**Background**

An integrator of pharmaceutical packing lines needs an end-of-line packaging robot cell. It takes filled plastic bottles from the line and packs them into wraparound cases made from flat blanks. The integrator fits each cell to one customer's hall, and later refits it for other packs. Ten cells a year are wanted. The maker builds packaging machines from sheet metal and tube. It cuts clear sheet on its own laser, and ten a year does not carry hard moulds.

**Goals**

- Pack 160 bottles a minute, which is two cases of 80.
- Form, fill, glue and label each case, then read the label. Rejects and samples leave at the front. Good cases leave at the left end, with room for two to wait.
- Run 30 minutes on one load of blanks.
- Carry 7 kg at the robot's tool face, tool included. The face is ISO 9409-1-31.5-4-M5, so that tools can be changed.
- Let the operator use one screen from the front and from the left end.

**Constraints**

- Bottles: 39 mm across, 88 mm tall, 78 g, arriving in single file from the right at 910 mm ± 10 mm above the floor.
- Cases: 320 x 404 x 95 mm. Blanks: 860 x 510 mm, about 3 mm thick, 180 g.
- Floor area 8.5 x 3.2 m with doors shut, including the sweep of anything that moves. Ceiling 3.3 m. Mass up to 1,800 kg.
- At least 140 mm clear under the cabinet for cleaning, feet excepted.
- Supply: 400 V, 4.5 kW working load, and air at 6 bar.
- Indoor hall; surfaces are wiped with detergent, not hosed.
- Robot safety to EN ISO 10218-2. Opening any guard door stops the cell. With the doors shut, driven handling parts stay 850 mm or more from any opening, except for the conveyors that pass through it.

# The design

## Thirty seconds for a case

Two cases a minute leave 30 s for each. Bottles arrive in one row, and eight of them (8 x 39 = 312 mm) fit the 320 mm side of the case. Ten rows fill it, so each pick may take 3.0 s. Six cups would need 27 picks a minute, or 2.2 s each.

| Layout | Time for a case | Verdict |
|---|---|---|
| One arm for bottles and blanks | 10 x 2.9 s, plus about 4 s for the blank | 33 s, too slow |
| Two arms, one fixed case station | 29 s loading, then about 5 s to fold and close | 34 s, too slow |
| Two arms, case moved from station to station | 29 s, the rest in parallel | chosen |

Four axes would move a level row. Six also let the right arm tilt the tool to peel off the top blank, and they suit later tools.

## A line with a 510 mm step

Two toothed belts carry pairs of lugs, 322 mm apart inside. The right arm pushes a blank down between them. The lugs raise its end walls and two flared guides raise its side flaps. The case then steps through loading, folding and closing, and on past the labeller.

- **Belts:** 12 steps x 510 = 6,120 mm. The pulleys have 76 teeth of 10 mm.
- **Drive:** up to five full cases weigh 32 kg. Friction at 0.3 is 94 N, or 11 N m at the pulley's 120 mm radius. The gear motor gives 22 N m rated.
- **Flaps:** each is (510 - 404) / 2 = 53 mm, so lid and base flaps overlap by 2 x 53 - 95 = 11 mm. Glue goes on there.
- **Closing:** a flared frame comes down round the lid and stops 15 mm below its top. Two presses finish the flaps. Their 75 mm stroke clears the 53 mm flaps, and each pushes with 0.6 x π x 12.5² = 295 N.
- **Outfeed:** rollers at 100 mm pitch fall 6°. A 6.4 kg case pulls itself down with 6.6 N. The 1,240 mm track holds three cases.
- **Rejects:** a 300 mm pusher moves them onto a belt that runs to the front.

## Where the arms stand

Shoulder to wrist is 350 + √(351² + 42²) = 703 mm at full stretch. The right arm's longest reach is to the last blank in the magazine, at 682 mm. The left arm needs 591 mm at the queue and 561 mm at the far row of the case.

Each arm is rated for 7 kg. The left tool with eight bottles weighs about 1.8 kg.

| Axis | Need with 7 kg, N m | Rated / peak, N m |
|---|---|---|
| Waist | 200: 8 kg m² brought to 288°/s in 0.2 s | 115 / 344 |
| Shoulder | 129 holding level, about 290 accelerating | 172 / 459 |
| Elbow | 47 holding | 76 / 178 |
| Roll, bend | 10.5 each, load 142 mm from the bend axis | 19 / 56 |
| Flange | 4, load 60 mm off axis | 6 / 18 |

The needs rest on estimated link masses. The ratings are motor torque x ratio x 0.75, with the peaks capped by the reducers.

Shoulder, elbow and bend hang in forks. A sealed strain wave unit with its own crossed roller bearing sits in one cheek, and a ball bearing on a hollow trunnion in the other. A reducer alone would carry the whole tilting load.

At 459 N m the shoulder reducer's eight M5 screws, on a 130 mm circle, carry 0.88 kN each. Friction holds about 1.0 kN, so these screws need a controlled tightening torque. At the roll and bend outputs, six M3 screws on a 48 mm circle carry 56 / 0.024 / 6 = 0.39 kN each. That is more than class 8.8 screws hold by friction, about 0.33 kN, so class 12.9 is needed there.

Each arm stands on a 45 mm aluminium plate over two 60 x 60 x 3 tubes. The tubes lie 240 mm apart, so peak shoulder torque across them puts 459 / 0.24 = 1.9 kN on each. That bends a tube to about 60 MPa at its screw holes if its ends are taken as free. How far the tool then moves is to be tested.

## Cables through the joints

Five 5 mm cables rise through the waist reducer's 36 mm bore. A motor on that axis would block them, so it sits beside the reducer and drives it by belt. The trunnions have bores of 82, 53 and 40 mm. Two cables pass the roll reducer's 16 mm bore. Air and valve signals run outside in 28 mm conduit to a valve box on each upper arm, and vacuum runs from there to the tool.

## Making ten a year

| Pieces | Material | Process and what it asks |
|---|---|---|
| Six links per arm | aluminium A356 | Sand cast, 20 of each a year; 1.5° draft, 2 mm stock on most milled faces |
| Arm covers, hoods, vacuum tools | PA12 | Powder sintered, no mould; air galleries are built in |
| Cover gaskets | NBR, 1 mm | Laser-cut; pads on the covers stop the squeeze at 0.8 mm |
| Trunnions, tool adapters | aluminium 6061-T6 | Turned, drilled; adapters also tapped |
| Tool flanges | stainless 304 | Turned, drilled, tapped, reamed |
| Frame, guard posts, rails | stainless 304 tube | Sawn, drilled in jigs, welded |
| Deck 3 mm, panels and doors 1.5 mm | stainless 304 | Laser-cut, folded |
| Hangers, motor plates | stainless 304 | Laser-cut, some tapped |
| Transfer shafts | stainless 304 bright bar | Sawn, faced, keyseats milled |
| Panes and guard doors, 8 mm | acrylic | Laser-cut |
| Press pads, bottle guides | acetal | Sawn, drilled or milled |
| Electrical plate and shelf | galvanised steel | Laser-cut |

Stainless takes the daily wiping. Motors, reducers, bearings, belts, cylinders, glue unit, label printer, controllers and locks are bought.

## Guard and stops

Eight doors have coded locks. These and two stop buttons feed a safety controller that opens both contactors, stops the arm controllers and dumps the air. Check valves hold the closing frame up.

The screen hangs from a roof pivot at the left end. It swings through 183°, from the outfeed end round to the front. The housing is clamped to its arm and turns with it.

## Building and servicing

1. Weld the frame, fit the feet, then the electrical plate, shelf and conveyor drives.
2. Lay the deck, then fit the conveyors and stations.
3. Lift in the arms before the guard closes over them, then fit the magazine and labeller.
4. Set the guard on, close the cabinet, thread in the infeed chain and fit the side belt. Then hang the guard doors and panes, and fit the screen and outfeed.

Slotted plates tension the elbow, roll and bend belts; 1 mm shims set the waist belt. A roof beam runs above the right arm, so that arm cannot be lifted straight out later.

## Check against the brief

The model that follows does not yet have the changes called for below. All of them must be made before its release.

| Target | Verdict |
|---|---|
| 160 bottles a minute | **Missed at the motors' rated speed:** about 153. At the arms' top speeds, to be tested: two 140° swings at 0.69 s, four lifts at 0.3 s and 0.3 s for gripping make 2.9 s |
| Form, fill, glue, label, read, sort | Stations provided; folding to be tested |
| Two cases waiting | Met: three |
| 30 minutes of blanks | Met: 225 mm / 3 mm = 75 blanks, 37 minutes |
| 7 kg, ISO tool face | Bolt circle, pilot and dowel met. **Missed on the rim:** it is 54 mm across, not the standard's 40 mm, so a tool that locates on the rim does not fit. The flange must get a 40 mm rim, notched in six places for the heads of its own screws, which the reducer holds to a 42 mm circle. 7 kg to be tested |
| Screen from front and left | Met at the left end. **Missed along the front:** the screen turns with its arm, so at the front stop it faces the guard. It can be used there only from the left corner; a swivel above the housing is needed |
| Infeed at 910 ± 10 mm | Met: 914 mm |
| 8.5 x 3.2 m, 3.3 m high | Met: about 7.5 x 2.8 m with the screen's sweep; 2,965 mm high |
| 1,800 kg | Estimated at 1,500 kg, about 2.1 kN on each of seven feet; to be weighed |
| 140 mm clear below | Met: about 165 mm |
| 400 V, 6 bar | Met for the air and the 400 V drives. **Missed for the arm controllers and glue guns:** they take 230 V and no transformer is fitted, so the supply would have to bring a neutral, which the brief does not offer. A transformer for 2 x 230 x 6 + 2 x 200 = 3,160 VA must be added, and room found for it |
| 4.5 kW working load | To be tested: the nameplates add up to 6.4 kW, but heaters and drives do not all run at full load |
| Wiping | Met with stainless and painted surfaces; the unpainted sintered vacuum tools are porous and to be tested. Panel seams are unsealed, so no hosing |
| Doors stop the cell | Provided on all eight; to be tested |
| 850 mm from openings | **Missed at the side belt:** the infeed chain runs down into the deck about 700 mm from the tunnel's mouth, so that tunnel must be longer. **Missed at the outfeed:** its tunnel starts about 80 mm short of the guard, and the lugs turn about 100 mm behind that gap. **Missed at the infeed:** the blank tool comes within about 600 mm. The gap at the outfeed must be closed, and the integrator must add a tunnel at the infeed |
| EN ISO 10218-2 | Not met until all three openings are put right; the rest to be tested |

Trade-offs that remain:

- **Motor speed:** the arms' top speeds need 3,840 to 5,400 rpm from motors rated at 3,000. At rated speed the waist turns at 225°/s, a pick takes 3.1 s and the rate falls to about 153 bottles a minute. The motors must be types that give the needed torque up to 5,400 rpm, and the reducers' input speed limits have to be checked.
- **Panes:** acrylic suits the laser but is more brittle than polycarbonate. At full stretch, 0.845 m from its axis, the waist's 288°/s gives a load 4.2 m/s. Shoulder, elbow and bend at top speed add 4.19 x 0.845 + 5.24 x 0.495 + 7.07 x 0.142 = 7.1 m/s at right angles to that. A 7 kg load that then comes loose flies at 8.3 m/s and carries about 240 J. Panes and guard doors must be polycarbonate instead, and be tested for it, the doors held only by their 500 N locks; the laser chars that sheet, so it has to be milled, and it needs a coating that stands the detergent.
- **Blanks:** refilling opens a guard door and stops the cell.
- **Vacuum:** one gallery feeds all eight cups, so a missing bottle weakens the grip on the rest.
- **Lid:** the bottle tool is 340 mm long over a 320 mm case and may push against the open lid. It must be shortened to 312 mm, the length of its row of bottles. That leaves 1 mm a side between the 3 mm walls, and the forearm's covers pass the lid about as closely, so loading is to be tested with the lid up.
- **Arms:** strength of the castings, stiffness of the tubes under them and flex life of the cables are still to be tested.

design.py (build123d, millimetres) builds the pieces and their assembly, and ends with product, the parts list, where each made piece names the folder of its shop programs. Its other words: bodies: what moves as one, the first standing still; joins: how the copies of a body hold; joints: a tree, each at 0 in the pose drawn; couples: gears, screws, belts and cables; cables: drawn only; order: each copy with the way it comes from, and how far; show: about six seconds of the product at work; yearly: how many are made in a year; spec: the ratings, loads, sizes and flows of such a product; drives: what moves each axis; tools: tool points with their payload. Part 1 of 6:

FILE: design.py
"""End-of-line case packer: two six-axis arms in a guarded stainless cell."""

import math
from collections import defaultdict, namedtuple
from contextlib import contextmanager
from functools import cache, partial, wraps

from build123d import *


# ---------------------------------------------------------------- sizes: standards and materials
COARSE = {3: 0.5, 4: 0.7, 5: 0.8, 6: 1, 8: 1.25, 10: 1.5, 12: 1.75, 16: 2, 20: 2.5}
CLEAR = {3: 3.4, 4: 4.5, 5: 5.5, 6: 6.6, 8: 9, 10: 11, 12: 13.5, 16: 17.5}
CAP_HEADS = {3: (5.5, 2.5), 4: (7, 3), 5: (8.5, 4), 6: (10, 5), 8: (13, 6), 10: (16, 8), 12: (18, 10)}  # ISO 4762: head, key
BUTTON_HEADS = {4: (7.6, 2.2, 2.5), 5: (9.5, 2.75, 3), 6: (10.5, 3.3, 4), 8: (14, 4.4, 5)}  # ISO 7380: head, height, key
NUTS = {5: (8, 4.7), 8: (13, 6.8), 16: (24, 14.8), 20: (30, 18)}  # ISO 4032: flats, height
PIPE_THREAD = (20.955, 1.814)  # G1/2, ISO 228
RIVET_NUTS, RIVET_NECK = {4: (6, 10), 5: (7, 11), 6: (9, 12)}, 4  # hole and length as set; the plain neck before the thread
SCREW_LENGTHS = (6, 8, 10, 12, 16, 20, 25, 30, 35, 40, 45, 50, 55, 60, 70, 80, 90)
DRAFT = math.tan(math.radians(1.5))
STOCK = 2  # on cast faces that are machined
LEAD_IN = 0.5
PILOT_PLAY, PRESS_FIT, BEARING_FIT, STRETCH = 0.04, 0.03, 0.025, 0.025  # STRETCH: of rubber that grips
INOX, CASTING, ALLOY, NYLON = "stainless steel 304", "aluminium A356", "aluminium 6061-T6", "PA12"
WHITE, BRUSHED = "#e9ebec paint", "stainless steel"

# ---------------------------------------------------------------- sizes: arms
SHOULDER_Z, UPPER_ARM, ELBOW_OFFSET, FOREARM, WRIST = 399, 350, 42, 351, 82
RANGES = ((-170, 170), (-100, 135), (-200, 70), (-270, 270), (-130, 130), (-400, 400))
SPEEDS = (288, 240, 300, 400, 405, 600)
PAYLOAD = 7
FOOT, FOOT_THICK, FOOT_BOLTS = 210, 18, 176
DRUM_R, DRUM_FOOT_R, BASE_TOP, BASE_WALL = 110, 95, 186, 9
REAR_PAD_X, REAR_PAD_HALF, WINDOW_HALF, CEILING = -114, 62, 38, 172
HOOD_DEPTH, COVER_WALL = 125, 3
GASKET, GASKET_SHEET = 0.8, 1  # as squeezed and as cut
SEAM = 2  # between links
SWING_FLOOR = 244
HUB_HALF, CHEEK_IN, CHEEK_OUT, COVER_DEPTH = 60, 62, 76, 33
UPPER_ARM_HUB_R, CHEEK_LEAN, CHEEK_LENGTH = 72, 6, 200
ELBOW_HUB_R, ELBOW_REAR, ELBOW_FRONT, ELBOW_COVER_DEPTH = 62, -88, 112, 22
WRIST_HALF, FORK_IN, FORK_OUT, FORK_COVER_DEPTH, CROTCH = 35, 37, 46, 26, 264
WRIST_R, NOSE_R, NOSE = 40, 34, 44
FLANGE_D, FLANGE_THICK, FLANGE_PCD, FLANGE_PILOT = 54, 12, 31.5, 20  # ISO 9409-1-31.5-4-M5
WAIST_BELT, ROLL_BELT, BEND_BELT = 160, 42, 135  # centre distances
WAIST_MOTOR_Z, BELT_SHIM, ROLL_STANDOFF = 146, 1, 24
HEAVY_PLATE, MOTOR_PLATE = 4, 3  # under motors with M4 and with M3 screws

# Covers lie round two circles: the radius at the joint, the length, the radius at the far end; screws as (across, along).
Cover = namedtuple("Cover", "r length end_r depth crown screws")
SWING_COVER = Cover(86, 100, 48, COVER_DEPTH, 18, ((0, 78), (-40, -104), (40, -104)))
UPPER_ARM_COVER = Cover(70, CHEEK_LENGTH, 49, COVER_DEPTH, 16, ((0, 62), (-52, -105), (52, -105)))
FOREARM_COVER = Cover(47, BEND_BELT, 44, FORK_COVER_DEPTH - GASKET_SHEET, 12, ((0, -172), (-38, -55), (38, -55)))

# Sections across the link: x, half width, bottom, top, fullness.
ELBOW_ROWS = ((-94, 51, -10, 111, 3.2), (-58, 56, -38, 118, 3.2), (-24, 58, -56, 121, 3.1), (12, 58, -57, 122, 3), (48, 58, -42, 121, 2.9), (84, 58, -23, 116, 2.6),
    (118, 58, -16, 104, 2.2))
FOREARM_ROWS = ((108, 58, -58, 58, 2), (140, 57, -57, 57, 2.1), (171, 52, -55, 55, 2.8), (202, 45, -52, 52, 4), (233, 43, -50, 50, 5), (CROTCH, 43, -48, 48, 5))

# Sealed strain wave units with a crossed roller bearing
Reducer = namedtuple("Reducer", "size od pcd screw count pilot pilot_length flange cap height out_d out_pcd out_screw shaft bore grams")
SIZE_32 = Reducer(32, 142, 130, 5, 8, 118, 14, 10, 6, 36, 112, 96, 6, 45, 36, 4100)
SIZE_25 = Reducer(25, 110, 100, 4, 8, 90, 12, 8, 4, 32, 86, 70, 5, 30, 22, 2000)
SIZE_17 = Reducer(17, 80, 73, 3, 6, 66, 5, 6, 3, 15, 62, 48, 3, 22, 16, 560)
SIZE_14 = Reducer(14, 68, 61, 3, 6, 54, 6, 6, 3, 20, 50, 42, 3, 18, 8, 450)

# AC servos with brake and absolute encoder
Motor = namedtuple("Motor", "watts torque square corner stator brake encoder pilot pcd screw count shaft shaft_length grams")
MOTOR_600 = Motor(600, 1.91, 60, 78, 80, 25, 18, 50, 70, 4, 4, 14, 25, 2200)
MOTOR_400 = Motor(400, 1.27, 60, 78, 66, 25, 18, 50, 70, 4, 4, 14, 25, 1700)
MOTOR_100 = Motor(100, 0.32, 40, 52, 48, 18, 14, 30, 46, 3, 2, 8, 18, 650)
MOTOR_50 = Motor(50, 0.16, 40, 52, 34, 16, 14, 30, 46, 3, 2, 8, 18, 480)

# HTD belts at 1:1
Belt = namedtuple("Belt", "pitch teeth width centres")
BELT_1, BELT_3 = Belt(5, 40, 12, WAIST_BELT), Belt(5, 30, 12, CHEEK_LENGTH)
BELT_4, BELT_5 = Belt(3, 32, 6, ROLL_BELT), Belt(3, 32, 6, BEND_BELT)
PULLEY_RIM = 1.5

Bearing = namedtuple("Bearing", "number bore od width grams")
BEARING_2, BEARING_3, BEARING_5 = Bearing(6818, 90, 115, 13, 280), Bearing(6813, 65, 85, 10, 130), Bearing(6810, 50, 65, 7, 50)

# A link hung in a fork: reducer on one cheek, bearing and hollow trunnion on the other.
Fork = namedtuple("Fork", "unit bearing hub cheek wall bore")
SHOULDER = Fork(SIZE_32, BEARING_2, HUB_HALF, CHEEK_OUT, 12, 82)
ELBOW = Fork(SIZE_25, BEARING_3, HUB_HALF, CHEEK_OUT, 10, 53)
BEND = Fork(SIZE_17, BEARING_5, WRIST_HALF, FORK_OUT, 7, 40)
TRUNNION_FLANGE = 5
BOARD, BOARD_Z, BOARD_HOLES, BRAKE_PITCH, BRAKE_Y = (90, 70), 118, (82, 62), 12, 22
ADAPTER_D, ADAPTER_LENGTH = 70, 40
VALVE_BOX = (100, 100, 190)
CUP_PITCH, CUP_COUNT, CUP_LENGTH, NIPPLE = 39, 8, 20, 8  # the pitch of bottles that touch in the queue
BOTTLE_TOOL, BLANK_TOOL = (340, 100, 36), (330, 240, 52)
ARM_Y, ARM_Z = 560, 925
ARMS = {"left": (1985, (0, 27, 9, 0, 54, -55)), "right": (3225, (0, 29, -8, 0, 69, -50))}  # x, and the six angles

# ---------------------------------------------------------------- sizes: cabinet
LENGTH, WIDTH, UNDERSIDE, DECK = 4900, 1600, 170, 880
TUBE, TUBE_WALL, DECK_THICK, PANEL_THICK = 60, 3, 3, 1.5
FRAME_TOP, DECK_LIP, PANEL_TOP, PANEL_SCREW_Z = DECK - DECK_THICK, 858, 856, (200, 835)
DECK_LENGTH, ARM_RAILS, BAR, CABLE_RUN_Z = LENGTH / 4, 120, 20, 570
FRONT_SEAMS = (0, 838, 1618, 2383, 2893, 3535, 4169, 4765)
END_SEAM = 655
REAR_UPRIGHTS = (1225, 2385, 3740)
FEET = ((60, 40), (2300, 40), (4680, 40), (40, 1490), (2300, 1560), (4680, 1560), (4170, 290))
DOOR_DEPTH, DOOR_BOTTOM, DOOR_TOP, DOOR_GAP, DOOR_HINGE = 20, 172, 778, 8, 7
WINDOW, WINDOW_AT, VENT = (330, 150), (2645, 742), (160, 165)
VENTS = (((3350, 632), (3045, 321)), ((3670, 322),), ((4614, 627),))  # x, z on each electrical door
BAY_Y, DIN_RAILS = 450, (700, 440)

# ---------------------------------------------------------------- sizes: guard, screen
GUARD_LENGTH, GUARD_TOP, SILL, PANE, PANE_LAP = 4200, 2140, 6, 8, 20
POST, POST_DEPTH, END_POST, GUARD_WALL, ROOF_RAIL, ROOF_THICK = 80, 40, 60, 3, 60, 1.5
POST_X, MIDDLE_POST_Y, MULLION_BACK, MULLION_SHIFT = [830 + 790 * k for k in range(5)], 615, 12, 40
GUARD_FOOT, PANE_BOTTOM, PANE_TOP, HINGE_Z, TUNNEL_TOP = DECK + SILL, 892, 2076, (1060, 1905), 1052
SWIVEL, SWING_ANGLE, SWING_REACH, SWING_Z, SWING_TUBE = (30, 720), 142, 1120, 2376, 48
SCREEN, SCREEN_TOP, DISPLAY = (640, 400, 110), 1622, (390, 310)
TOWER, TOWER_TOP, TOWER_D, LENS = (4172, 642), 2965, 70, 68
STOP_Z = 1417

# ---------------------------------------------------------------- sizes: conveyors and stations
INFEED_Y, INFEED_HEAD, INFEED_TAIL, CHAIN_WHEEL, CHAIN, BED = 200, 1080, 5920, 85, (82.5, 4), (100, 30)
INFEED_Z = DECK + BED[1] - CHAIN_WHEEL
RAIL_Z, RAIL_D, RAIL_GAP, RAIL_ENDS, RAIL_POSTS = (945, 990), 12, CUP_PITCH + 2, (6040, 5500), (1280, 2270, 3080, 3930, 4780, 5460)
BOTTLE, BOTTLE_STOP = (CUP_PITCH, 88), 1460
CASE, BLANK, MAGAZINE = (320, 404, 95), (860, 510, 60), (3530, 965)
LINE_Y, LINE_HEAD, LINE_GAUGE, LINE_WHEEL, LUG_BELT, LUG = 930, 230, 180, 120, (40, 5), (12, 32)
INDEX, POCKETS, WHEEL_ROUND = 510, 12, 760  # one step, the steps in a belt, a pulley's 76 teeth of 10 mm
LINE_Z, LINE_TOP, LINE_TAIL = DECK + TUBE - LINE_WHEEL, DECK + TUBE + LUG_BELT[1], LINE_HEAD + (POCKETS * INDEX - WHEEL_ROUND) // 2
CLOSING_X = 1115
FOLDING_X, LOADING_X, FORMING_X = (CLOSING_X + k * INDEX for k in (1, 2, 3))
SHAFT, HANGER, HANGER_BOLTS, HANGER_SPAN = 25, 8, 70, 300
KEY, KEYSEAT, KEYWAY = (28, 8, 7), 4, 3.3  # parallel key DIN 6885 A, and its depth in shaft and hub
FUNNEL, FUNNEL_Z, FUNNEL_FLARE, FUNNEL_THICK = (440, 480), 1100, (35, 90), 3
SIDE_BELT_X, SIDE_BELT_WIDTH, SIDE_BELT_ENDS, SIDE_ROLLER, SIDE_PLATE = 378, 328, (-755, 685), 30, 3
SIDE_BELT_Z = LINE_TOP - 2 - SIDE_ROLLER
OUTFEED, OUTFEED_FALL, OUTFEED_Y, OUTFEED_Z, ROLLER_PITCH, ROLLER_D = (1240, 540, 130), 6, 890, 890, 100, 50
STAND_X, STAND_TUBE, STAND_Z, RUNG_Z = -1160, 50, (130, 600), (290, 495)
REELS, REEL_D, LABELLER_Y = ((922, 1355), (607, 1620)), 330, 1310
PORTAL, PORTAL_Y, PORTAL_TOP = (1535, 1830), 1320, 1845
SENSOR_COLUMN, SENSOR_COLUMN_Z = (4100, 1130), 1365


# ---------------------------------------------------------------- features that the machines cut
WAYS = {"+X": (1, 0, 0), "-X": (-1, 0, 0), "+Y": (0, 1, 0), "-Y": (0, -1, 0), "+Z": (0, 0, 1), "-Z": (0, 0, -1)}
ORIGIN, HERE = (0, 0, 0), Location()
DOWNWARD, UPWARD = (Align.CENTER, Align.CENTER, Align.MAX), (Align.CENTER, Align.CENTER, Align.MIN)
Feature = namedtuple("Feature", "kind way spots size depth more")
FEATURES = []


def seat(at, way="+Z"):
    """A place at that point whose z points that way."""
    return Location(Plane(Vector(at), x_dir=(0, 1, 0) if way[1] == "X" else (1, 0, 0), z_dir=WAYS[way]))


def opposite(way):
    return {"+": "-", "-": "+"}[way[0]] + way[1]


def heading(frame, way):
    way = WAYS[way] if isinstance(way, str) else way
    return [round(v, 6) for v in (frame * Pos(*way)).position - frame.position]


def point(place, x=0, y=0, z=0):
    return tuple(round(v, 4) for v in (place * Pos(x, y, z)).position)


def moved(spots, way, by):
    return [point(seat(at, way), z=by) for at in spots]


def bolt_circle(at, way, pcd, count, start=0):
    turns = [math.radians(start + 360 * k / count) for k in range(count)]
    return [point(seat(at, way), pcd / 2 * math.cos(t), pcd / 2 * math.sin(t)) for t in turns]


def sink(way, spots, steps, above=0.0):
    """Takes out stepped round holes: steps of (diameter, depth) under each spot."""
    with Locations(*[seat(at, way) * Pos(0, 0, above) for at in spots]):
        for d, depth in steps:
            Cylinder(d / 2, depth + above, align=DOWNWARD, mode=Mode.SUBTRACT)


def drill(way, spots, d, depth, above=0.0):
    """Holes that enter at the spots, from the side that way points to."""
    FEATURES.append(Feature("drill", way, spots, d, depth, {"above": above}))
    sink(way, spots, [(d, depth)], above)


def tap(way, spots, size, depth, through=False, pitch=None):
    pitch = pitch or COARSE[size]
    FEATURES.append(Feature("tap", way, spots, size, depth, {"through": through, "pitch": pitch}))
    sink(way, spots, [(size, depth)] + ([] if through else [(size - pitch, depth + 3 * pitch)]))


def ream(way, spots, d, depth):
    FEATURES.append(Feature("ream", way, spots, d, depth, {}))
    sink(way, spots, [(d, depth)])


def spot_face(way, spots, d, stock):
    """Flat seats for screw heads, with their floors at the spots."""
    FEATURES.append(Feature("spot face", way, spots, d, 0, {"above": stock}))
    sink(way, spots, [(d, 0)], stock)


def bore(way, at, d, depth, cored=0, fit=False, above=0.0):
    """A round seat, milled from a cored hole or from the solid; a fit has a lead-in."""
    FEATURES.append(Feature("bore", way, [at], d, depth, {"cored": cored, "fit": fit, "above": above}))
    sink(way, [at], [(d, depth)], above)
    if fit:
        with Locations(seat(at, way) * Pos(0, 0, 1)):
            Cone(d / 2 - 1, d / 2 + LEAD_IN + 1, LEAD_IN + 2, align=DOWNWARD, mode=Mode.SUBTRACT)


def facing(way, outline, stock):
    """A flat face inside the outline, with the stock that stands over it."""
    FEATURES.append(Feature("face", way, [tuple(outline.center())], outline, 0, {"above": stock}))
    extrude(Face(outline), stock, dir=WAYS[way], mode=Mode.SUBTRACT)


def keyseat(way, ends, width, depth):
    """A round-ended slot whose end radii have their centres at the two points."""
    FEATURES.append(Feature("keyseat", way, ends, width, depth, {}))
    start, end = (Vector(at) for at in ends)
    with BuildSketch(Plane((start + end) / 2, x_dir=end - start, z_dir=WAYS[way]), mode=Mode.PRIVATE) as slot:
        SlotCenterToCenter((end - start).length, width)
    extrude(slot.sketch, -depth, mode=Mode.SUBTRACT)


def thread(way, at, size, length, pitch=None):
    """Notes a male thread that runs from the point along the way."""
    FEATURES.append(Feature("thread", opposite(way), [at], size, length, {"pitch": pitch or COARSE[size]}))


def turned(*profile):
    """Revolves a half section of (radius, z) about Z."""
    FEATURES.append(Feature("turn", "+Z", [], list(profile), 0, {}))
    revolve(Face(Wire.make_polygon([(r, 0, z) for r, z in profile])), Axis.Z)


def block(x, y, z, mode=Mode.ADD):
    """A box between two values on each axis."""
    with Locations((min(x), min(y), min(z))):
        Box(abs(x[1] - x[0]), abs(y[1] - y[0]), abs(z[1] - z[0]), align=Align.MIN, mode=mode)


def boss(way, spots, d, length, mode=Mode.ADD):
    """Cylinders that rise from the spots along the way."""
    with Locations(*[seat(at, way) for at in spots]):
        Cylinder(d / 2, length, align=UPWARD, mode=mode)


def worked(make):
    """A piece and the features that are cut in it."""
    FEATURES.clear()
    return make(), list(FEATURES)


# ---------------------------------------------------------------- outlines and lofts
def round_wire(at, way, r):
    return Wire.make_circle(r, Plane(seat(at, way)))


def oblong(at, way, width, height, r):
    rim = Wire.make_rect(width, height)
    return seat(at, way) * rim.fillet_2d(r, rim.vertices())


def egg(a, ra, b, rb, y, inset=0.0):
    """The outline round two circles at (x, z) a and b, at that y."""
    along = math.atan2(b[1] - a[1], b[0] - a[0])
    spread = math.acos((ra - rb) / math.dist(a, b))
    on = lambda c, r, t: Vector(c[0] + (r - inset) * math.cos(along + t), y, c[1] + (r - inset) * math.sin(along + t))
    return Wire([Edge.make_three_point_arc(on(a, ra, spread), on(a, ra, math.pi), on(a, ra, -spread)), Edge.make_line(on(a, ra, -spread), on(b, rb, -spread)),
                 Edge.make_three_point_arc(on(b, rb, -spread), on(b, rb, 0), on(b, rb, spread)), Edge.make_line(on(b, rb, spread), on(a, ra, spread))])


def disc(centre, r, y, inset=0.0):
    return round_wire((centre[0], y, centre[1]), "+Y", r - inset)


def slab(x, z, r, y, inset=0.0):
    return oblong((sum(x) / 2, y, sum(z) / 2), "+Y", x[1] - x[0] - 2 * inset, z[1] - z[0] - 2 * inset, r)


def pillow(outline, y0, y1, crown=0.0, wall=0.0):
    """Lofts outline(y, inset) from y0 to y1, with draft; toward y1 it rounds in by the crown."""
    turns = [math.radians(t) for t in (range(0, 76, 15) if crown else (0, 75))]
    rows = [(math.sin(t) / math.sin(turns[-1]), (1 - math.cos(t)) / (1 - math.cos(turns[-1]))) for t in turns]
    return Solid.make_loft([outline(y0 + (y1 - y0) * up, wall + crown * inward + DRAFT * abs(y1 - y0) * up) for up, inward in rows], ruled=not crown)


def both_sides(outline, y0, y1, crown=0.0):
    return [pillow(outline, side * y0, side * y1, crown) for side in (1, -1)]


def section(row, inset=0.0):
    """A full, rounded outline across X. Both halves lean in from y = 0, the parting."""
    x, half, low, high, power = row
    edges = []
    for side in (1, -1):
        spots = []
        for k in range(17):
            c, s = math.cos(k * math.pi / 16), abs(math.sin(k * math.pi / 16))
            reach = (abs(c) ** power + s ** power) ** (-1 / power)
            y = (half - inset) * s * reach
            spots.append(Vector(x, side * round(y, 9), (low + high) / 2 + side * ((high - low) / 2 - inset - DRAFT * y) * c * reach))
        edges.append(Edge.make_spline(spots, [Vector(0, side, -side * DRAFT), Vector(0, -side, -side * DRAFT)]))
    return Wire(edges)


def hull(rows, inset=0.0):
    return Solid.make_loft([section(row, inset) for row in rows])


def row_at(rows, x):
    a, b = next((a, b) for a, b in zip(rows, rows[1:]) if a[0] <= x <= b[0])
    return tuple(u + (v - u) * (x - a[0]) / (b[0] - a[0]) for u, v in zip(a, b))


def drafted_ends(solid, axis, low, high, half):
    """Cuts the solid off at low and high along X or Z, with draft out to y = +-half."""
    far = 2 * half
    profile = [(low + DRAFT * half, -far), (low - DRAFT * half, 0), (low + DRAFT * half, far), (high - DRAFT * half, far), (high + DRAFT * half, 0),
        (high - DRAFT * half, -far)]
    corners = [(u, y, -600) if axis == "X" else (-600, y, u) for u, y in profile]
    return (solid & Solid.extrude(Face(Wire.make_polygon(corners)), (0, 0, 1200) if axis == "X" else (1200, 0, 0))).solid()


def rod(way, at, r, length):
    return Solid.make_cylinder(r, length, Plane(seat(at, way)))


def taper(centre, r, y0, y1):
    """A round body along Y that narrows toward y1."""
    return Solid.make_cone(r, r - DRAFT * abs(y1 - y0), abs(y1 - y0), Plane(seat((centre[0], y0, centre[1]), "+Y" if y1 > y0 else "-Y")))


def united(*solids):
    return solids[0].fuse(*solids[1:]).clean().solid()


# ---------------------------------------------------------------- the list of pieces
PIECES, MAKERS = {}, {}
SERIES = defaultdict(lambda: defaultdict(dict))  # holes that a piece takes over from what is screwed to it: {piece: {(size, depth, thread): {way: spots}}}


def title(make):
    return make if isinstance(make, str) else make.__name__[5:].replace("_", " ").capitalize()


def with_series(name, make):
    """The piece's function, followed by its hole series."""
    @wraps(make)
    def drilled():
        part = make()
        if name not in SERIES:
            return part
        with BuildPart() as piece:
            add(part)
            for (size, depth, tapped), sides in SERIES[name].items():
                for way, spots in filter(lambda side: side[1], sides.items()):
                    tap(way, spots, size, depth, through=tapped == "through") if tapped else drill(way, spots, size, depth)
        return piece.part
    return drilled


def made(material, finish=BRUSHED):
    def listed(make):
        name = title(make)
        PIECES[name], MAKERS[name] = {"folder": make.__name__[5:], "material": material, "finish": finish}, with_series(name, make)
        return MAKERS[name]
    return listed


def buy(name, make, catalogue, finish=None, grams=None, **more):
    given = {"bought": catalogue, "finish": finish, "grams": grams and round(grams), **more}
    PIECES[name], MAKERS[name] = {key: value for key, value in given.items() if value}, with_series(name, make)
    return name


def bought(catalogue, finish=None, grams=None, **more):
    def listed(make):
        buy(title(make), make, catalogue, finish, grams, **more)
        return make
    return listed


# ---------------------------------------------------------------- standard screws
def socket(key, top, depth):
    with BuildSketch(Plane.XY.offset(top)) as hexagon:
        RegularPolygon(key / 2, 6, major_radius=False)
    extrude(hexagon.sketch, -depth, mode=Mode.SUBTRACT)


def make_cap_screw(size, length):
    head, key = CAP_HEADS[size]
    with BuildPart() as screw:
        Cylinder(head / 2, size, align=UPWARD)
        Cylinder(size / 2, length, align=DOWNWARD)
        socket(key, size, size / 2)
    return screw.part


def make_button_screw(size, length):
    head, height, key = BUTTON_HEADS[size]
    with BuildPart() as screw:
        turned((0, -length), (size / 2, -length), (size / 2, 0), (head / 2, 0), (head / 2, 0.15 * height), (0.42 * head, 0.5 * height), (0.65 * key, height), (0, height))
        socket(key, height, height / 2)
    return screw.part


def make_tapping_screw(length):
    with BuildPart() as screw:
        turned((0, -length), (0.3, -length), (1.45, 2.3 - length), (1.45, 0), (2.75, 0), (2.75, 1.4), (1.8, 2.4), (0, 2.4))
    return screw.part


def make_dowel(d, length):
    with BuildPart() as pin:
        turned((0, 0), (d / 2 - 0.5, 0), (d / 2, 0.5), (d / 2, length - 0.5), (d / 2 - 0.5, length), (0, length))
    return pin.part


def make_ring(bore_d, od, length):
    with BuildPart() as ring:
        Cylinder(od / 2, length, align=UPWARD)
        Cylinder(bore_d / 2, length, align=UPWARD, mode=Mode.SUBTRACT)
    return ring.part


def make_rivet_nut(size):
    """Flush with the wall; the bulge that setting raises behind the wall is left off"""
    hole, length = RIVET_NUTS[size]
    with BuildPart() as nut:
        Cylinder(hole / 2, length, align=DOWNWARD)
        sink("+Z", [ORIGIN], [(size + 0.4, RIVET_NECK)])
        tap("+Z", [(0, 0, -RIVET_NECK)], size, length - RIVET_NECK, through=True)
    return nut.part


def make_nut(size, flats, height, pitch=None):
    with BuildPart() as nut:
        with BuildSketch():
            RegularPolygon(flats / 2, 6, major_radius=False)
        extrude(amount=height)
        tap("+Z", [(0, 0, height)], size, height, through=True, pitch=pitch)
    return nut.part


# ---------------------------------------------------------------- arm: bought drives
def flange_holes(unit, at, way):
    return bolt_circle(at, way, unit.pcd, unit.count, 180 / unit.count * (unit.count == 8))


def trunnion_holes(unit, at, way):
    return bolt_circle(at, way, unit.pcd, 4, 45)


def output_holes(unit, at, way):
    return bolt_circle(at, way, unit.out_pcd, unit.count, 180 / unit.count)


def motor_holes(motor, at, way):
    return bolt_circle(at, way, motor.pcd, motor.count, 45)


def key_size(d):
    """Width of the parallel key, and how far it stands out of the shaft."""
    return (3, 1.2) if d < 10 else (5, 2) if d < 20 else (4, 1.2) if d < 25 else (8, 2)


def key(d, z, mode=Mode.ADD):
    width, proud = key_size(d)
    block((d / 2 - 1.2, d / 2 + proud), (-width / 2, width / 2), z, mode)


def make_reducer_housing(unit, tapped=(), pilot=0):
    """Circular spline and outer ring of the crossed roller bearing; z = 0 is the flange's face on the output side."""
    back = -unit.flange - unit.cap
    with BuildPart() as housing:
        turned((unit.shaft / 2 + 0.05, back), (unit.pilot / 2 - LEAD_IN, back), (unit.pilot / 2, back + LEAD_IN), (unit.pilot / 2, -unit.flange),
            (unit.od / 2, -unit.flange), (unit.od / 2, 0), (unit.pilot / 2, 0),
               (unit.pilot / 2, unit.pilot_length - LEAD_IN), (unit.pilot / 2 - LEAD_IN, unit.pilot_length), (0.4 * unit.out_d + 0.05, unit.pilot_length),
               (0.4 * unit.out_d + 0.05, 0), (unit.shaft / 2 + 0.05, 0))
        drill("+Z", flange_holes(unit, ORIGIN, "+Z"), CLEAR[unit.screw], unit.flange)
        if tapped:
            tap("-Z", [(x, y, back) for x, y, _ in tapped], 3, 6)
        if pilot:
            boss("+Z", [(0, 0, back)], pilot, 3, Mode.SUBTRACT)
    return housing.part


def make_reducer_output(unit):
    """Flexspline and inner ring of the crossed roller bearing."""
    room, step = 0.33 * unit.out_d + 0.5, unit.pilot_length + 0.5
    with BuildPart() as output:
        turned((room, 0.5), (0.4 * unit.out_d, 0.5), (0.4 * unit.out_d, step), (unit.out_d / 2, step), (unit.out_d / 2, unit.height - LEAD_IN),
            (unit.out_d / 2 - LEAD_IN, unit.height),
               (unit.shaft / 2 + 0.05, unit.height), (unit.shaft / 2 + 0.05, unit.height - 4), (room, unit.height - 4))
        tap("+Z", output_holes(unit, (0, 0, unit.height), "+Z"), unit.out_screw, 2 * unit.out_screw + 1)
    return output.part


def make_wave_generator(unit, tail, nose, motor=None):
    """Hollow input shaft with its cam: keyed outside for a pulley, or inside for a motor's shaft."""
    start, end = -unit.flange - unit.cap - tail, unit.height + nose
    with BuildPart() as generator:
        boss("+Z", [(0, 0, start)], unit.shaft, end - start)
        boss("+Z", [(0, 0, 2)], 0.66 * unit.out_d, unit.height - 7)
        boss("+Z", [(0, 0, start)], motor.shaft if motor else unit.bore, end - start, Mode.SUBTRACT)
        if motor:
            key(motor.shaft, (start, end), Mode.SUBTRACT)
        else:
            key(unit.shaft, (start + 1, start + tail - 1))
    return generator.part


def motor_section(motor, z0, z1, relieved=True):
    """A length of the motor's square body, its corners cut back for the screws."""
    with BuildSketch(Plane.XY.offset(z0)) as outline:
        Rectangle(motor.square, motor.square)
        Circle(motor.corner / 2, mode=Mode.INTERSECT)
        if relieved:
            with PolarLocations(motor.pcd / 2 + 1.5, 4, 45):
                Circle(CAP_HEADS[motor.screw][0] / 2 + 2.5, mode=Mode.SUBTRACT)
    extrude(outline.sketch, z1 - z0)


def motor_flange(motor):
    return 1.5 * motor.screw + 0.5 * (motor.screw == 3)


def make_motor_stator(motor):
    """Housing, potted winding and both bearing shields; z = 0 is the mounting face."""
    flange = motor_flange(motor)
    with BuildPart() as stator:
        motor_section(motor, -motor.stator, -flange)
        motor_section(motor, -flange, 0, relieved=False)
        boss("+Z", [ORIGIN], motor.pilot, 2.5)
        boss("+Z", [(0, 0, 7 - motor.stator)], 0.56 * motor.square + 0.8, motor.stator - 15, Mode.SUBTRACT)
        boss("+Z", [(0, 0, -motor.stator)], motor.shaft + 0.1, motor.stator + 3, Mode.SUBTRACT)
        drill("+Z", motor_holes(motor, ORIGIN, "+Z"), CLEAR[motor.screw], flange)
    return stator.part


def make_motor_rotor(motor):
    """Keyed shaft, magnet drum, brake disc and encoder disc."""
    tail = -motor.stator - motor.brake
    with BuildPart() as rotor:
        boss("+Z", [(0, 0, tail - 4)], motor.shaft, motor.shaft_length - tail + 4)
        boss("+Z", [(0, 0, 8 - motor.stator)], 0.56 * motor.square, motor.stator - 17)
        boss("+Z", [(0, 0, -motor.stator - 4)], 0.7 * motor.square, 3)
        boss("+Z", [(0, 0, tail - 4)], 0.55 * motor.square, 1)
        key(motor.shaft, (5, motor.shaft_length - 1))
    return rotor.part


def make_motor_brake(motor):
    tail = -motor.stator - motor.brake
    with BuildPart() as brake:
        motor_section(motor, tail, -motor.stator)
        boss("-Z", [(0, 0, -motor.stator)], 0.7 * motor.square + 1, 4.3, Mode.SUBTRACT)
        boss("+Z", [(0, 0, tail)], motor.shaft + 1, motor.brake, Mode.SUBTRACT)
    return brake.part


def make_motor_encoder(motor):
    """The cap with the reading board over the disc, and its keyed socket."""
    tail = -motor.stator - motor.brake
    with BuildPart() as encoder:
        motor_section(motor, tail - motor.encoder, tail)
        boss("-Z", [(0, 0, tail)], 0.65 * motor.square, 5, Mode.SUBTRACT)
        block((-8, 8), (-4, 4), (tail - motor.encoder, tail - motor.encoder + 5), Mode.SUBTRACT)
    return encoder.part


def pulley_radius(belt):
    return belt.teeth * belt.pitch / math.tau - {5: 0.57, 3: 0.38}[belt.pitch]


def pulley_width(belt):
    return belt.width + 2 * PULLEY_RIM


def make_pulley(belt, bore_d):
    r, width = pulley_radius(belt), pulley_width(belt)
    with BuildPart() as pulley:
        with BuildSketch():
            Circle(r)
            with PolarLocations(r - 0.1 * belt.pitch, belt.teeth):
                Rectangle(0.6 * belt.pitch, 0.55 * belt.pitch, mode=Mode.SUBTRACT)
        extrude(amount=width)
        boss("+Z", [ORIGIN, (0, 0, width - 1)], 2 * r + 4, 1)
        boss("+Z", [ORIGIN], bore_d - PRESS_FIT, width, Mode.SUBTRACT)
        key(bore_d, (0, width), Mode.SUBTRACT)
    return pulley.part


def make_loop(r, centres, thick, width):
    """A belt round two equal wheels: one at the origin, one along X."""
    with BuildPart() as loop:
        with BuildSketch():
            with Locations((centres / 2, 0)):
                SlotCenterToCenter(centres, 2 * (r + thick))
                SlotCenterToCenter(centres, 2 * r, mode=Mode.SUBTRACT)
        extrude(amount=width)
    return loop.part


def make_standoff(length):
    with BuildPart() as standoff:
        with BuildSketch():
            RegularPolygon(2.75, 6, major_radius=False)
        extrude(amount=length)
        Cylinder(1.5, 5, align=DOWNWARD)
        thread("-Z", ORIGIN, 3, 5)
        tap("+Z", [(0, 0, length)], 3, 8)
    return standoff.part


# ---------------------------------------------------------------- arm: castings. Each parts at y = 0; its mould gives the skin and the core.
# The pattern maker's fillets in the inside corners are left off
CORE_PRINT = 22


def fork_seats(fork, at):
    """The seats in a fork's cheeks for the reducer and the trunnion."""
    unit, x, z = fork.unit, at[0], at[1]
    for way, y, holes in (("-Y", -fork.cheek, flange_holes), ("+Y", fork.cheek, trunnion_holes)):
        thick = fork.cheek - fork.hub - SEAM
        bore(way, (x, y, z), unit.pilot, thick + 0.5, cored=unit.pilot - 3 * STOCK, fit=True)
        tap(way, holes(unit, (x, y, z), way), unit.screw, thick, through=True)


def hub_seats(fork, centre_hole):
    """The seats in a link's hub for the reducer's output and the support bearing."""
    unit, bearing, floor = fork.unit, fork.bearing, fork.cheek - fork.unit.height
    bore("-Y", (0, -fork.hub, 0), unit.out_d, fork.hub - floor, fit=True)
    drill("-Y", output_holes(unit, (0, -floor, 0), "-Y"), CLEAR[unit.out_screw], fork.wall)
    bore("+Y", (0, fork.hub, 0), bearing.od - PRESS_FIT, bearing.width, cored=hub_mouth(fork), fit=True)
    bore("+Y", (0, STOCK + fork.wall - floor, 0), hub_mouth(fork) - 1, STOCK, above=1)
    bore("+Y", (0, fork.wall - floor, 0), centre_hole, fork.wall + 0.5, fit=fork is SHOULDER)


def hub_mouth(fork):
    return fork.unit.out_pcd + CAP_HEADS[fork.unit.out_screw][0] + 2.5


def hub_core(fork):
    """The core through a hub's bearing side, and the print that carries it."""
    mouth = hub_mouth(fork) / 2
    return rod("+Y", (0, STOCK + fork.wall + fork.unit.height - fork.cheek, 0), mouth, fork.hub + fork.cheek - fork.unit.height - fork.wall - STOCK), taper((0, 0), mouth,
        fork.hub, fork.hub + CORE_PRINT)


def cover_outline(cover, y, inset=0.0):
    return egg((0, 0), cover.r, (0, -cover.length), cover.end_r, y, inset)


def cover_screws(cover, place, y):
    return [point(place, x, y, z) for x, z in cover.screws]


def cheeks(cover, place, y0, y1):
    return [place * cheek for cheek in both_sides(lambda y, inset: cover_outline(cover, y, inset - 0.4), y0, y1 + STOCK)]


def cover_seats(cover, place, y, thick, stock=STOCK):
    for way, side in (("-Y", -1), ("+Y", 1)):
        facing(way, place * cover_outline(cover, side * y, -1), stock + 0.5)
        tap(way, cover_screws(cover, place, side * y), 3, thick)


BASE_BOLTS = [(x * FOOT_BOLTS / 2, y * FOOT_BOLTS / 2, 0) for x in (1, -1) for y in (1, -1)]
HOOD_SCREWS = [(REAR_PAD_X, y, z) for y in (-53, 53) for z in (12, BASE_TOP - 10)]
BRACKET_SCREWS = [(REAR_PAD_X, y, z) for y in (-45, 45) for z in (95, 122)]


def spun(*profile):
    """Revolves about Z a half section whose items are points, or lists of points on a curve."""
    runs = [[Vector(0, 0, z) + Vector(0, r, 0).rotate(Axis.Z, 30) for r, z in (item if isinstance(item, list) else [item])] for item in profile]
    edges = []
    for run, after in zip(runs, runs[1:] + runs[:1]):
        edges += [Edge.make_spline(run)] * (len(run) > 2) if len(run) > 2 else []
        edges.append(Edge.make_line(run[-1], after[0]))
    return Solid.revolve(Face(Wire(edges)), 360, Axis.Z)


@cache
def base_mould():
    drum = spun((0, -9), (DRUM_FOOT_R, -9), [(DRUM_FOOT_R, 12), (DRUM_FOOT_R + 5, 70), (DRUM_R - 3, 140), (DRUM_R, BASE_TOP + 9)], (0, BASE_TOP + 9))
    foot = both_sides(partial(slab, (-FOOT / 2 - 1, FOOT / 2 + 1), (-12, FOOT_THICK + 4), 4), 0, FOOT / 2)
    pad = both_sides(partial(slab, (REAR_PAD_X - 3.5, -50), (-12, BASE_TOP + 12), 4), 0, REAR_PAD_HALF)
    skin = drafted_ends(united(drum, *foot, *pad), "Z", -STOCK, BASE_TOP + STOCK, DRUM_R)
    inner, top = DRUM_FOOT_R - BASE_WALL, SIZE_32.pilot / 2 - 1.5 * STOCK
    room = spun((0, -30), (inner - 8, -30), (inner - 8, 14), [(inner, 22), (inner + 5, 70), (inner + 11, 130), (inner + 13, CEILING - 8)], (inner + 6, CEILING),
        (top, CEILING), (top, BASE_TOP + 30), (0, BASE_TOP + 30))
    window = both_sides(partial(slab, (REAR_PAD_X - CORE_PRINT, -60), (24, CEILING + 1.5), 8), 0, WINDOW_HALF)
    core = united(drafted_ends(room, "Z", -CORE_PRINT, BASE_TOP + CORE_PRINT, inner), *window)
    return skin, core


@made(CASTING, WHITE)
def make_arm_base():
    skin, core = base_mould()
    with BuildPart() as base:
        add(skin)
        add(core, mode=Mode.SUBTRACT)
        facing("-Z", oblong((-6, 0, 0), "-Z", FOOT + 24, FOOT + 12, 12), 5)
        drill("-Z", BASE_BOLTS, CLEAR[12], FOOT_THICK)
        facing("+Z", oblong((-4, 0, BASE_TOP), "+Z", 2 * DRUM_R + 12, 2 * DRUM_R + 4, 12), 5)
        spot_face("+Z", moved(BASE_BOLTS, "+Z", FOOT_THICK), 20, 4)
        bore("+Z", (0, 0, BASE_TOP), SIZE_32.pilot, BASE_TOP - CEILING + 0.5, cored=SIZE_32.pilot - 3 * STOCK, fit=True)
        tap("+Z", flange_holes(SIZE_32, (0, 0, BASE_TOP), "+Z"), SIZE_32.screw, BASE_TOP - CEILING, through=True)
        facing("-X", oblong((REAR_PAD_X, 0, BASE_TOP / 2), "-X", 2 * REAR_PAD_HALF + 16, BASE_TOP + 16, 12), 4)
        tap("-X", HOOD_SCREWS, 4, 9)
        tap("-X", BRACKET_SCREWS, 5, 10)
    return base.part


SWING_CHEEK = Pos(0, 0, SHOULDER_Z)
SWING_FACE = BASE_TOP + SIZE_32.flange + SIZE_32.height
FLOOR_SCREWS = [(x, 0, SWING_FLOOR) for x in (-32, 32)]
SWING_CABLE_HOLE = (0, CHEEK_OUT, SWING_FLOOR + 26)


@cache
def swing_skin():
    skirt = BASE_TOP + SEAM
    table = spun((0, skirt - 9), (DRUM_R, skirt - 9), [(DRUM_R, skirt + 14), (DRUM_R - 3, skirt + 31), (DRUM_R - 15, skirt + 48), (72, SWING_FLOOR)], (0, SWING_FLOOR))
    webs = both_sides(partial(egg, (0, SHOULDER_Z - 25), 77, (0, 262), 59), CHEEK_IN, CHEEK_OUT - 2)
    return united(drafted_ends(table, "Z", skirt - STOCK, SHOULDER_Z, DRUM_R), *webs, *cheeks(SWING_COVER, SWING_CHEEK, CHEEK_IN, CHEEK_OUT))


@made(CASTING, WHITE)
def make_swing():
    skirt, unit = BASE_TOP + SEAM, SIZE_32
    with BuildPart() as swing:
        add(swing_skin())
        facing("-Z", round_wire((0, 0, skirt), "-Z", DRUM_R + 1), 5)
        bore("-Z", (0, 0, skirt), unit.od + 12, 15)
        bore("-Z", (0, 0, skirt + 15), unit.pilot + 4, 9)
        bore("-Z", (0, 0, skirt + 24), unit.out_d, SWING_FACE - skirt - 24, fit=True)
        bore("-Z", (0, 0, SWING_FACE), unit.bore, SWING_FLOOR - SWING_FACE + 0.5)
        drill("-Z", output_holes(unit, (0, 0, SWING_FACE), "-Z"), CLEAR[unit.out_screw], SWING_FLOOR - SWING_FACE)
        tap("-Z", moved(FLOOR_SCREWS, "-Z", SWING_FLOOR - SWING_FACE), 4, SWING_FLOOR - SWING_FACE, through=True)
        cover_seats(SWING_COVER, SWING_CHEEK, CHEEK_OUT, 8)
        fork_seats(SHOULDER, (0, SHOULDER_Z))
        bore("+Y", SWING_CABLE_HOLE, 30, CHEEK_OUT - CHEEK_IN + 0.5)
    return swing.part


UPPER_ARM_CHEEK = Pos(0, 0, UPPER_ARM) * Rot(0, CHEEK_LEAN, 0)
ELBOW_MOTOR = point(UPPER_ARM_CHEEK, z=-CHEEK_LENGTH)[::2]
ELBOW_PLATE_SCREWS = [(x, -CHEEK_LENGTH + 58) for x in (-32, 32)]
VALVE_BOX_SCREWS = [(-UPPER_ARM_COVER.r - 0.4, (CHEEK_IN + CHEEK_OUT) / 2, z) for z in (200, 290)]


@cache
def upper_arm_mould():
    body = both_sides(partial(egg, (0, 0), UPPER_ARM_HUB_R + 1, ELBOW_MOTOR, 46), 0, HUB_HALF, 6)
    bridge = [taper(ELBOW_MOTOR, 48.5, 0, side * (CHEEK_IN + 4)) for side in (1, -1)]
    skin = united(*body, *bridge, *cheeks(UPPER_ARM_COVER, UPPER_ARM_CHEEK, CHEEK_IN, CHEEK_OUT))
    inside = STOCK + SHOULDER.wall + SIZE_32.height - CHEEK_OUT
    hub_room = Solid.extrude(Face(egg((0, 0), UPPER_ARM_HUB_R - 10, ELBOW_MOTOR, 35, inside)), (0, 41 - inside, 0))
    neck_room = Solid.extrude(Face(egg((-15, 108), 41, ELBOW_MOTOR, 36, -51)), (0, 102, 0))
    motor_room = [taper(ELBOW_MOTOR, 42, 0, side * (CHEEK_OUT + CORE_PRINT)) for side in (1, -1)]
    core = united(hub_room, neck_room, *motor_room, *hub_core(SHOULDER))
    return skin, core


@made(CASTING, WHITE)
def make_upper_arm():
    skin, core = upper_arm_mould()
    wall = SHOULDER.wall + SIZE_32.height - CHEEK_OUT
    with BuildPart() as arm:
        add(skin)
        add(core, mode=Mode.SUBTRACT)
        cover_seats(UPPER_ARM_COVER, UPPER_ARM_CHEEK, CHEEK_OUT, 8)
        fork_seats(ELBOW, (0, UPPER_ARM))
        hub_seats(SHOULDER, MOTOR_600.pilot)
        tap("-Y", motor_holes(MOTOR_600, (0, wall - SHOULDER.wall, 0), "-Y"), MOTOR_600.screw, SHOULDER.wall, through=True)
        tap("-Y", [point(UPPER_ARM_CHEEK, x, -CHEEK_OUT, z) for x, z in ELBOW_PLATE_SCREWS], 5, CHEEK_OUT - CHEEK_IN, through=True)
        tap("-X", VALVE_BOX_SCREWS, 5, 10)
    return arm.part


ELBOW_REAR_ROW = row_at(ELBOW_ROWS, ELBOW_REAR)
ELBOW_RIM = 10
ELBOW_COVER_SCREWS = [(ELBOW_REAR, y, (ELBOW_REAR_ROW[2] + ELBOW_REAR_ROW[3]) / 2 + z) for y in (-37.5, 37.5) for z in (-45, 45)]


@cache
def elbow_mould():
    body = drafted_ends(hull(ELBOW_ROWS), "X", ELBOW_REAR - STOCK, ELBOW_FRONT + STOCK, 58)
    skin = united(body, *both_sides(partial(disc, (0, 0), ELBOW_HUB_R + 1), 0, HUB_HALF, 3))
    front_wall = ELBOW_FRONT - 10
    room = hull(ELBOW_ROWS, 6) & Solid.make_box(front_wall - ELBOW_REAR - 14, 200, 300, Plane((ELBOW_REAR + 14, -100, -100)))
    inside = STOCK + ELBOW.wall + SIZE_25.height - CHEEK_OUT
    room = room.cut(rod("-Y", (0, inside, 0), 51, 40), rod("+Y", (0, 45, 0), 51, 40)).solid()
    rear = drafted_ends(Solid.extrude(Face(section((ELBOW_REAR - 30, *ELBOW_REAR_ROW[1:]), ELBOW_RIM)), (48, 0, 0)), "X", ELBOW_REAR - CORE_PRINT, 0, 50)
    front = drafted_ends(rod("+X", (front_wall - 2, 0, ELBOW_OFFSET), SIZE_17.pilot / 2 - 1.5 * STOCK, 50), "X", 0, ELBOW_FRONT + CORE_PRINT, 40)
    return skin, united(room, rear, front, *hub_core(ELBOW))


@made(CASTING, WHITE)
def make_elbow_housing():
    skin, core = elbow_mould()
    front = (ELBOW_FRONT, 0, ELBOW_OFFSET)
    with BuildPart() as housing:
        add(skin)
        add(core, mode=Mode.SUBTRACT)
        hub_seats(ELBOW, SIZE_25.bore)
        facing("+X", round_wire((ELBOW_FRONT, 0, ELBOW_OFFSET + 2), "+X", 72), 4)
        bore("+X", front, SIZE_17.pilot, 10.5, cored=SIZE_17.pilot - 3 * STOCK, fit=True)
        tap("+X", flange_holes(SIZE_17, front, "+X"), SIZE_17.screw, 10, through=True)
        facing("-X", oblong((ELBOW_REAR, 0, 50), "-X", 112, 136, 20), 4)
        tap("-X", ELBOW_COVER_SCREWS, 3, 8)
    return housing.part


FOREARM_CHEEK = Pos(FOREARM, 0, 0) * Rot(0, 90, 0)
FOREARM_FACE = ELBOW_FRONT + SIZE_17.flange + SIZE_17.height
FOREARM_WALL, CROTCH_HOLE = 8, 57
BEND_MOTOR = (FOREARM - BEND_BELT, 0)
BEND_PLATE_SCREWS = [(x, -BEND_BELT + 42) for x in (-23, 23)]


@cache
def forearm_mould():
    body = drafted_ends(hull(FOREARM_ROWS), "X", ELBOW_FRONT + SEAM - STOCK, CROTCH + 20, 58)
    skin = united(body, *cheeks(FOREARM_COVER, FOREARM_CHEEK, FORK_IN, FORK_OUT))
    inside = FOREARM_FACE + FOREARM_WALL
    room = hull(FOREARM_ROWS, 7) & Solid.make_box(CROTCH - 7 - inside, 72, 200, Plane((inside, -36, -100)))
    motor_room = [taper(BEND_MOTOR, 28.5, 0, side * (FORK_OUT + CORE_PRINT)) for side in (1, -1)]
    core = united(room.solid(), *motor_room, rod("+X", (CROTCH - 12, 0, 0), CROTCH_HOLE / 2, 12))
    return skin, core


@made(CASTING, WHITE)
def make_forearm():
    skin, core = forearm_mould()
    skirt, unit = ELBOW_FRONT + SEAM, SIZE_17
    with BuildPart() as arm:
        add(skin)
        add(core, mode=Mode.SUBTRACT)
        facing("-X", round_wire((skirt, 0, 0), "-X", 60), 4)
        bore("-X", (skirt, 0, 0), unit.od + 10, 9)
        bore("-X", (skirt + 9, 0, 0), unit.pilot + 4, 2)
        bore("-X", (skirt + 11, 0, 0), unit.out_d, FOREARM_FACE - skirt - 11, fit=True)
        drill("-X", [(FOREARM_FACE, 0, 0)], unit.bore, FOREARM_WALL)
        drill("-X", output_holes(unit, (FOREARM_FACE, 0, 0), "-X"), CLEAR[unit.out_screw], FOREARM_WALL)
        cover_seats(FOREARM_COVER, FOREARM_CHEEK, FORK_OUT, 6, stock=7)
        fork_seats(BEND, (FOREARM, 0))
        tap("-Y", [point(FOREARM_CHEEK, x, -FORK_OUT, z) for x, z in BEND_PLATE_SCREWS], 4, 6)
    return arm.part


@cache
def wrist_mould():
    nose = drafted_ends(rod("+X", ORIGIN, NOSE_R, NOSE + 10), "X", -10, NOSE + STOCK, NOSE_R)
    skin = united(*both_sides(partial(disc, (0, 0), WRIST_R + 1), 0, WRIST_HALF, 1.5), nose)
    pocket = both_sides(partial(slab, (-26, NOSE + CORE_PRINT), (-22.5, 22.5), 3), 0, 22)
    return skin, united(*pocket, *hub_core(BEND))


@made(CASTING, WHITE)
def make_wrist_housing():
    skin, core = wrist_mould()
    with BuildPart() as wrist:
        add(skin)
        add(core, mode=Mode.SUBTRACT)
        hub_seats(BEND, SIZE_17.bore)
        facing("+X", round_wire((NOSE, 0, 0), "+X", NOSE_R + 1), 3.5)
        bore("+X", (NOSE, 0, 0), SIZE_14.pilot, SIZE_14.cap + 0.5, fit=True)
        tap("+X", flange_holes(SIZE_14, (NOSE, 0, 0), "+X"), SIZE_14.screw, 8)
    return wrist.part


# ---------------------------------------------------------------- arm: covers and gaskets
COVER_LUG = 4  # under each screw's head


def screw_pockets(way, spots, shell, size=3, length=60):
    """Lugs inside a cover, clipped to its shell, with sunk holes for its screws."""
    head = CAP_HEADS[size][0]
    add([lug for at in spots for lug in (rod(way, at, head / 2 + 2.5, length) & shell).solids()])
    boss(way, moved(spots, way, COVER_LUG), head + 1.2, 2 * length, Mode.SUBTRACT)
    boss(way, spots, CLEAR[size] + 0.2, COVER_LUG, Mode.SUBTRACT)


def side_cover(cover):
    outline = partial(cover_outline, cover)
    with BuildPart() as shell:
        add(pillow(outline, 0, cover.depth, cover.crown))
        add(pillow(outline, -0.5, cover.depth - COVER_WALL + 0.5, cover.crown - 1, COVER_WALL), mode=Mode.SUBTRACT)
        screw_pockets("+Y", cover_screws(cover, HERE, 0), pillow(outline, 0, cover.depth - 1, cover.crown, 1))
        boss("-Y", cover_screws(cover, HERE, 0), 6.6, GASKET)  # these pads set the gasket's squeeze
        boss("-Y", cover_screws(cover, HERE, 0), CLEAR[3] + 0.2, GASKET, Mode.SUBTRACT)
    return shell.part


def side_gasket(cover):
    spots = cover_screws(cover, HERE, 0)
    with BuildPart() as gasket:
        extrude(Face(cover_outline(cover, 0), [cover_outline(cover, 0, 4)]), GASKET_SHEET, dir=(0, 1, 0))
        boss("+Y", spots, 11, GASKET_SHEET)
        boss("+Y", spots, 7, GASKET_SHEET, Mode.SUBTRACT)
    return gasket.part


@made(NYLON, WHITE)
def make_swing_cover():
    return side_cover(SWING_COVER)


@made(NYLON, WHITE)
def make_upper_arm_cover():
    return side_cover(UPPER_ARM_COVER)


@made(NYLON, WHITE)
def make_forearm_cover():
    return side_cover(FOREARM_COVER)


@made("rubber NBR", "grey rubber")
def make_swing_gasket():
    return side_gasket(SWING_COVER)


@made("rubber NBR", "grey rubber")
def make_upper_arm_gasket():
    return side_gasket(UPPER_ARM_COVER)


@made("rubber NBR", "grey rubber")
def make_forearm_gasket():
    return side_gasket(FOREARM_COVER)


def elbow_dome(wall, start):
    turns = [math.radians(t) for t in range(0, 76, 15)]
    depth = ELBOW_COVER_DEPTH - wall + start
    return Solid.make_loft([section((ELBOW_REAR + start - depth * math.sin(t) / math.sin(turns[-1]), *ELBOW_REAR_ROW[1:]), wall + 24 * (1 - math.cos(t))) for t in turns])


@made(NYLON, WHITE)
def make_elbow_cover():
    with BuildPart() as cover:
        add(elbow_dome(0, 0))
        add(elbow_dome(COVER_WALL, 0.5), mode=Mode.SUBTRACT)
        screw_pockets("-X", ELBOW_COVER_SCREWS, elbow_dome(1, 0))
    return cover.part


@made(NYLON, WHITE)
def make_floor_cover():
    """Hides the waist's output screws, and leads the harness to the cheek."""
    floor, r, height = SWING_FLOOR, HUB_HALF, 39
    dome = lambda wall, start: spun((0, floor - start), [(r - wall, floor - start), (r - wall - 2, floor + 14), (r - wall - 12, floor + height - 8 - wall / 2),
        (r - wall - 30, floor + height - wall)], (0, floor + height - wall))
    with BuildPart() as cover:
        add(dome(0, 0))
        add(dome(COVER_WALL, 1), mode=Mode.SUBTRACT)
        screw_pockets("+Z", FLOOR_SCREWS, dome(1, 0), 4)
        block((-15, 15), (r - 18, r + 1), (floor - 1, floor + height), Mode.SUBTRACT)
    return cover.part


HOOD_BACK = REAR_PAD_X - HOOD_DEPTH
BOARD_POSTS = [(HOOD_BACK + COVER_WALL + 7, y * BOARD_HOLES[0] / 2, BOARD_Z + z * BOARD_HOLES[1] / 2) for y in (1, -1) for z in (1, -1)]
HOOD_SOCKET, HOOD_BUTTON = (HOOD_BACK, -14, 48), (HOOD_BACK, 28, 48)


def hood_shell(wall, start):
    rows = ((start, 0), (-0.6 * HOOD_DEPTH, 1), (8 - HOOD_DEPTH, 3), (wall - HOOD_DEPTH, 7))
    return Solid.make_loft([oblong((REAR_PAD_X + x, 0, BASE_TOP / 2 + 1), "-X", 2 * (REAR_PAD_HALF - wall - inset), BASE_TOP - 6 - 2 * (wall + inset), 10 - wall) for x,
        inset in rows], ruled=True)


@made(NYLON, WHITE)
def make_base_hood():
    with BuildPart() as hood:
        add(hood_shell(0, 0))
        add(hood_shell(COVER_WALL, 0.5), mode=Mode.SUBTRACT)
        screw_pockets("-X", HOOD_SCREWS, hood_shell(1, 0), 4, HOOD_DEPTH)
        boss("-X", BOARD_POSTS, 8, 8)
        boss("-X", BOARD_POSTS, 2.3, 8.5, Mode.SUBTRACT)
        boss("+X", [HOOD_SOCKET], 32.5, COVER_WALL, Mode.SUBTRACT)
        boss("+X", [HOOD_BUTTON], 16.5, COVER_WALL, Mode.SUBTRACT)
    return hood.part


@made("FR4", "green")
def make_brake_board():
    with BuildPart() as board:
        with BuildSketch():
            RectangleRounded(*BOARD, 2)
            with GridLocations(*BOARD_HOLES, 2, 2):
                Circle(1.6, mode=Mode.SUBTRACT)
        extrude(amount=1.6)
    return board.part

# ---------------------------------------------------------------- arm: turned and laser-cut pieces
def trunnion(fork):
    unit, bearing = fork.unit, fork.bearing
    pilot, spigot, reach = (unit.pilot - PILOT_PLAY * (3 if unit.pilot > 100 else 1)) / 2, (bearing.bore + BEARING_FIT) / 2, fork.cheek - fork.hub
    end = reach + bearing.width
    with BuildPart() as part:
        turned((fork.bore / 2, -TRUNNION_FLANGE), (unit.od / 2, -TRUNNION_FLANGE), (unit.od / 2, 0), (pilot, 0), (pilot, reach - 3 - LEAD_IN),
            (pilot - LEAD_IN, reach - 3), (spigot + 2, reach - 3), (spigot + 2, reach),
               (spigot, reach), (spigot, end - LEAD_IN), (spigot - LEAD_IN, end), (fork.bore / 2, end))
        drill("-Z", trunnion_holes(unit, (0, 0, -TRUNNION_FLANGE), "-Z"), CLEAR[unit.screw], TRUNNION_FLANGE)
    return part.part


@made(ALLOY, "aluminium")
def make_shoulder_trunnion():
    return trunnion(SHOULDER)


@made(ALLOY, "aluminium")
def make_elbow_trunnion():
    return trunnion(ELBOW)


@made(ALLOY, "aluminium")
def make_wrist_trunnion():
    return trunnion(BEND)


FLANGE_SCREWS = bolt_circle(ORIGIN, "+Z", FLANGE_PCD, 4, 45)
FLANGE_DOWEL = (FLANGE_PCD / 2, 0, 0)


@made(INOX)
def make_tool_flange():
    """ISO 9409-1-31.5-4-M5; z = 0 is the tool's face."""
    r, back, pilot, rim = FLANGE_D / 2, -FLANGE_THICK, FLANGE_PILOT / 2, (SIZE_14.out_d + PILOT_PLAY) / 2
    with BuildPart() as flange:
        turned((4, back), (rim, back), (rim, back - 2.5), (rim + LEAD_IN, back - 3), (r, back - 3), (r, -LEAD_IN), (r - LEAD_IN, 0), (pilot + LEAD_IN, 0),
            (pilot, -LEAD_IN), (pilot, -5), (4, -5))
        drill("+Z", output_holes(SIZE_14, ORIGIN, "+Z"), CLEAR[3], FLANGE_THICK)
        spot_face("+Z", output_holes(SIZE_14, (0, 0, -5), "+Z"), 6, 5)
        tap("+Z", FLANGE_SCREWS, 5, FLANGE_THICK, through=True)
        ream("+Z", [FLANGE_DOWEL], 5, FLANGE_THICK)
    return flange.part


TOOL_SCREWS = bolt_circle(ORIGIN, "+Z", 56, 4, 45)


@made(ALLOY, "dark grey anodised aluminium")
def make_tool_adapter():
    r, pilot = ADAPTER_D / 2, (FLANGE_PILOT - PILOT_PLAY) / 2
    with BuildPart() as adapter:
        turned((0, -4), (pilot - LEAD_IN, -4), (pilot, LEAD_IN - 4), (pilot, 0), (FLANGE_D / 2, 0), (FLANGE_D / 2, 16), (r, 24), (r, ADAPTER_LENGTH), (0, ADAPTER_LENGTH))
        drill("+Z", moved(FLANGE_SCREWS, "+Z", ADAPTER_LENGTH), CLEAR[5], ADAPTER_LENGTH)
        spot_face("+Z", moved(FLANGE_SCREWS, "+Z", 12), 10, ADAPTER_LENGTH - 12)
        tap("+Z", moved(TOOL_SCREWS, "+Z", ADAPTER_LENGTH), 5, 11)
        drill("-Z", [FLANGE_DOWEL], 5.1, 8)
    return adapter.part


def motor_seat(motor, at, thick):
    """The pilot hole and the tapped holes for a motor, in a plate that lies on z = 0."""
    boss("+Z", [at], motor.pilot + 0.3, thick, Mode.SUBTRACT)
    tap("+Z", motor_holes(motor, moved([at], "+Z", thick)[0], "+Z"), motor.screw, thick, through=True)


def slotted_motor_plate(motor, r, screws, size, length, thick):
    """The motor at the origin; slots along X let the belt be tightened."""
    with BuildPart() as plate:
        with BuildSketch():
            Circle(r)
            RectangleRounded(screws[0][1] + length + 2 * size, 2 * r - 2, size, align=(Align.MIN, Align.CENTER))
            with Locations(*[(along + length, across) for across, along in screws]):
                SlotCenterToCenter(3, CLEAR[size], mode=Mode.SUBTRACT)
        extrude(amount=thick)
        motor_seat(motor, ORIGIN, thick)
    return plate.part


@made(INOX)
def make_elbow_motor_plate():
    return slotted_motor_plate(MOTOR_400, 43, ELBOW_PLATE_SCREWS, 5, CHEEK_LENGTH, HEAVY_PLATE)


@made(INOX)
def make_bend_motor_plate():
    return slotted_motor_plate(MOTOR_100, 30.5, BEND_PLATE_SCREWS, 4, BEND_BELT, MOTOR_PLATE)


ROLL_STANDOFFS = [(x, 0, 0) for x in (-22, 22)]
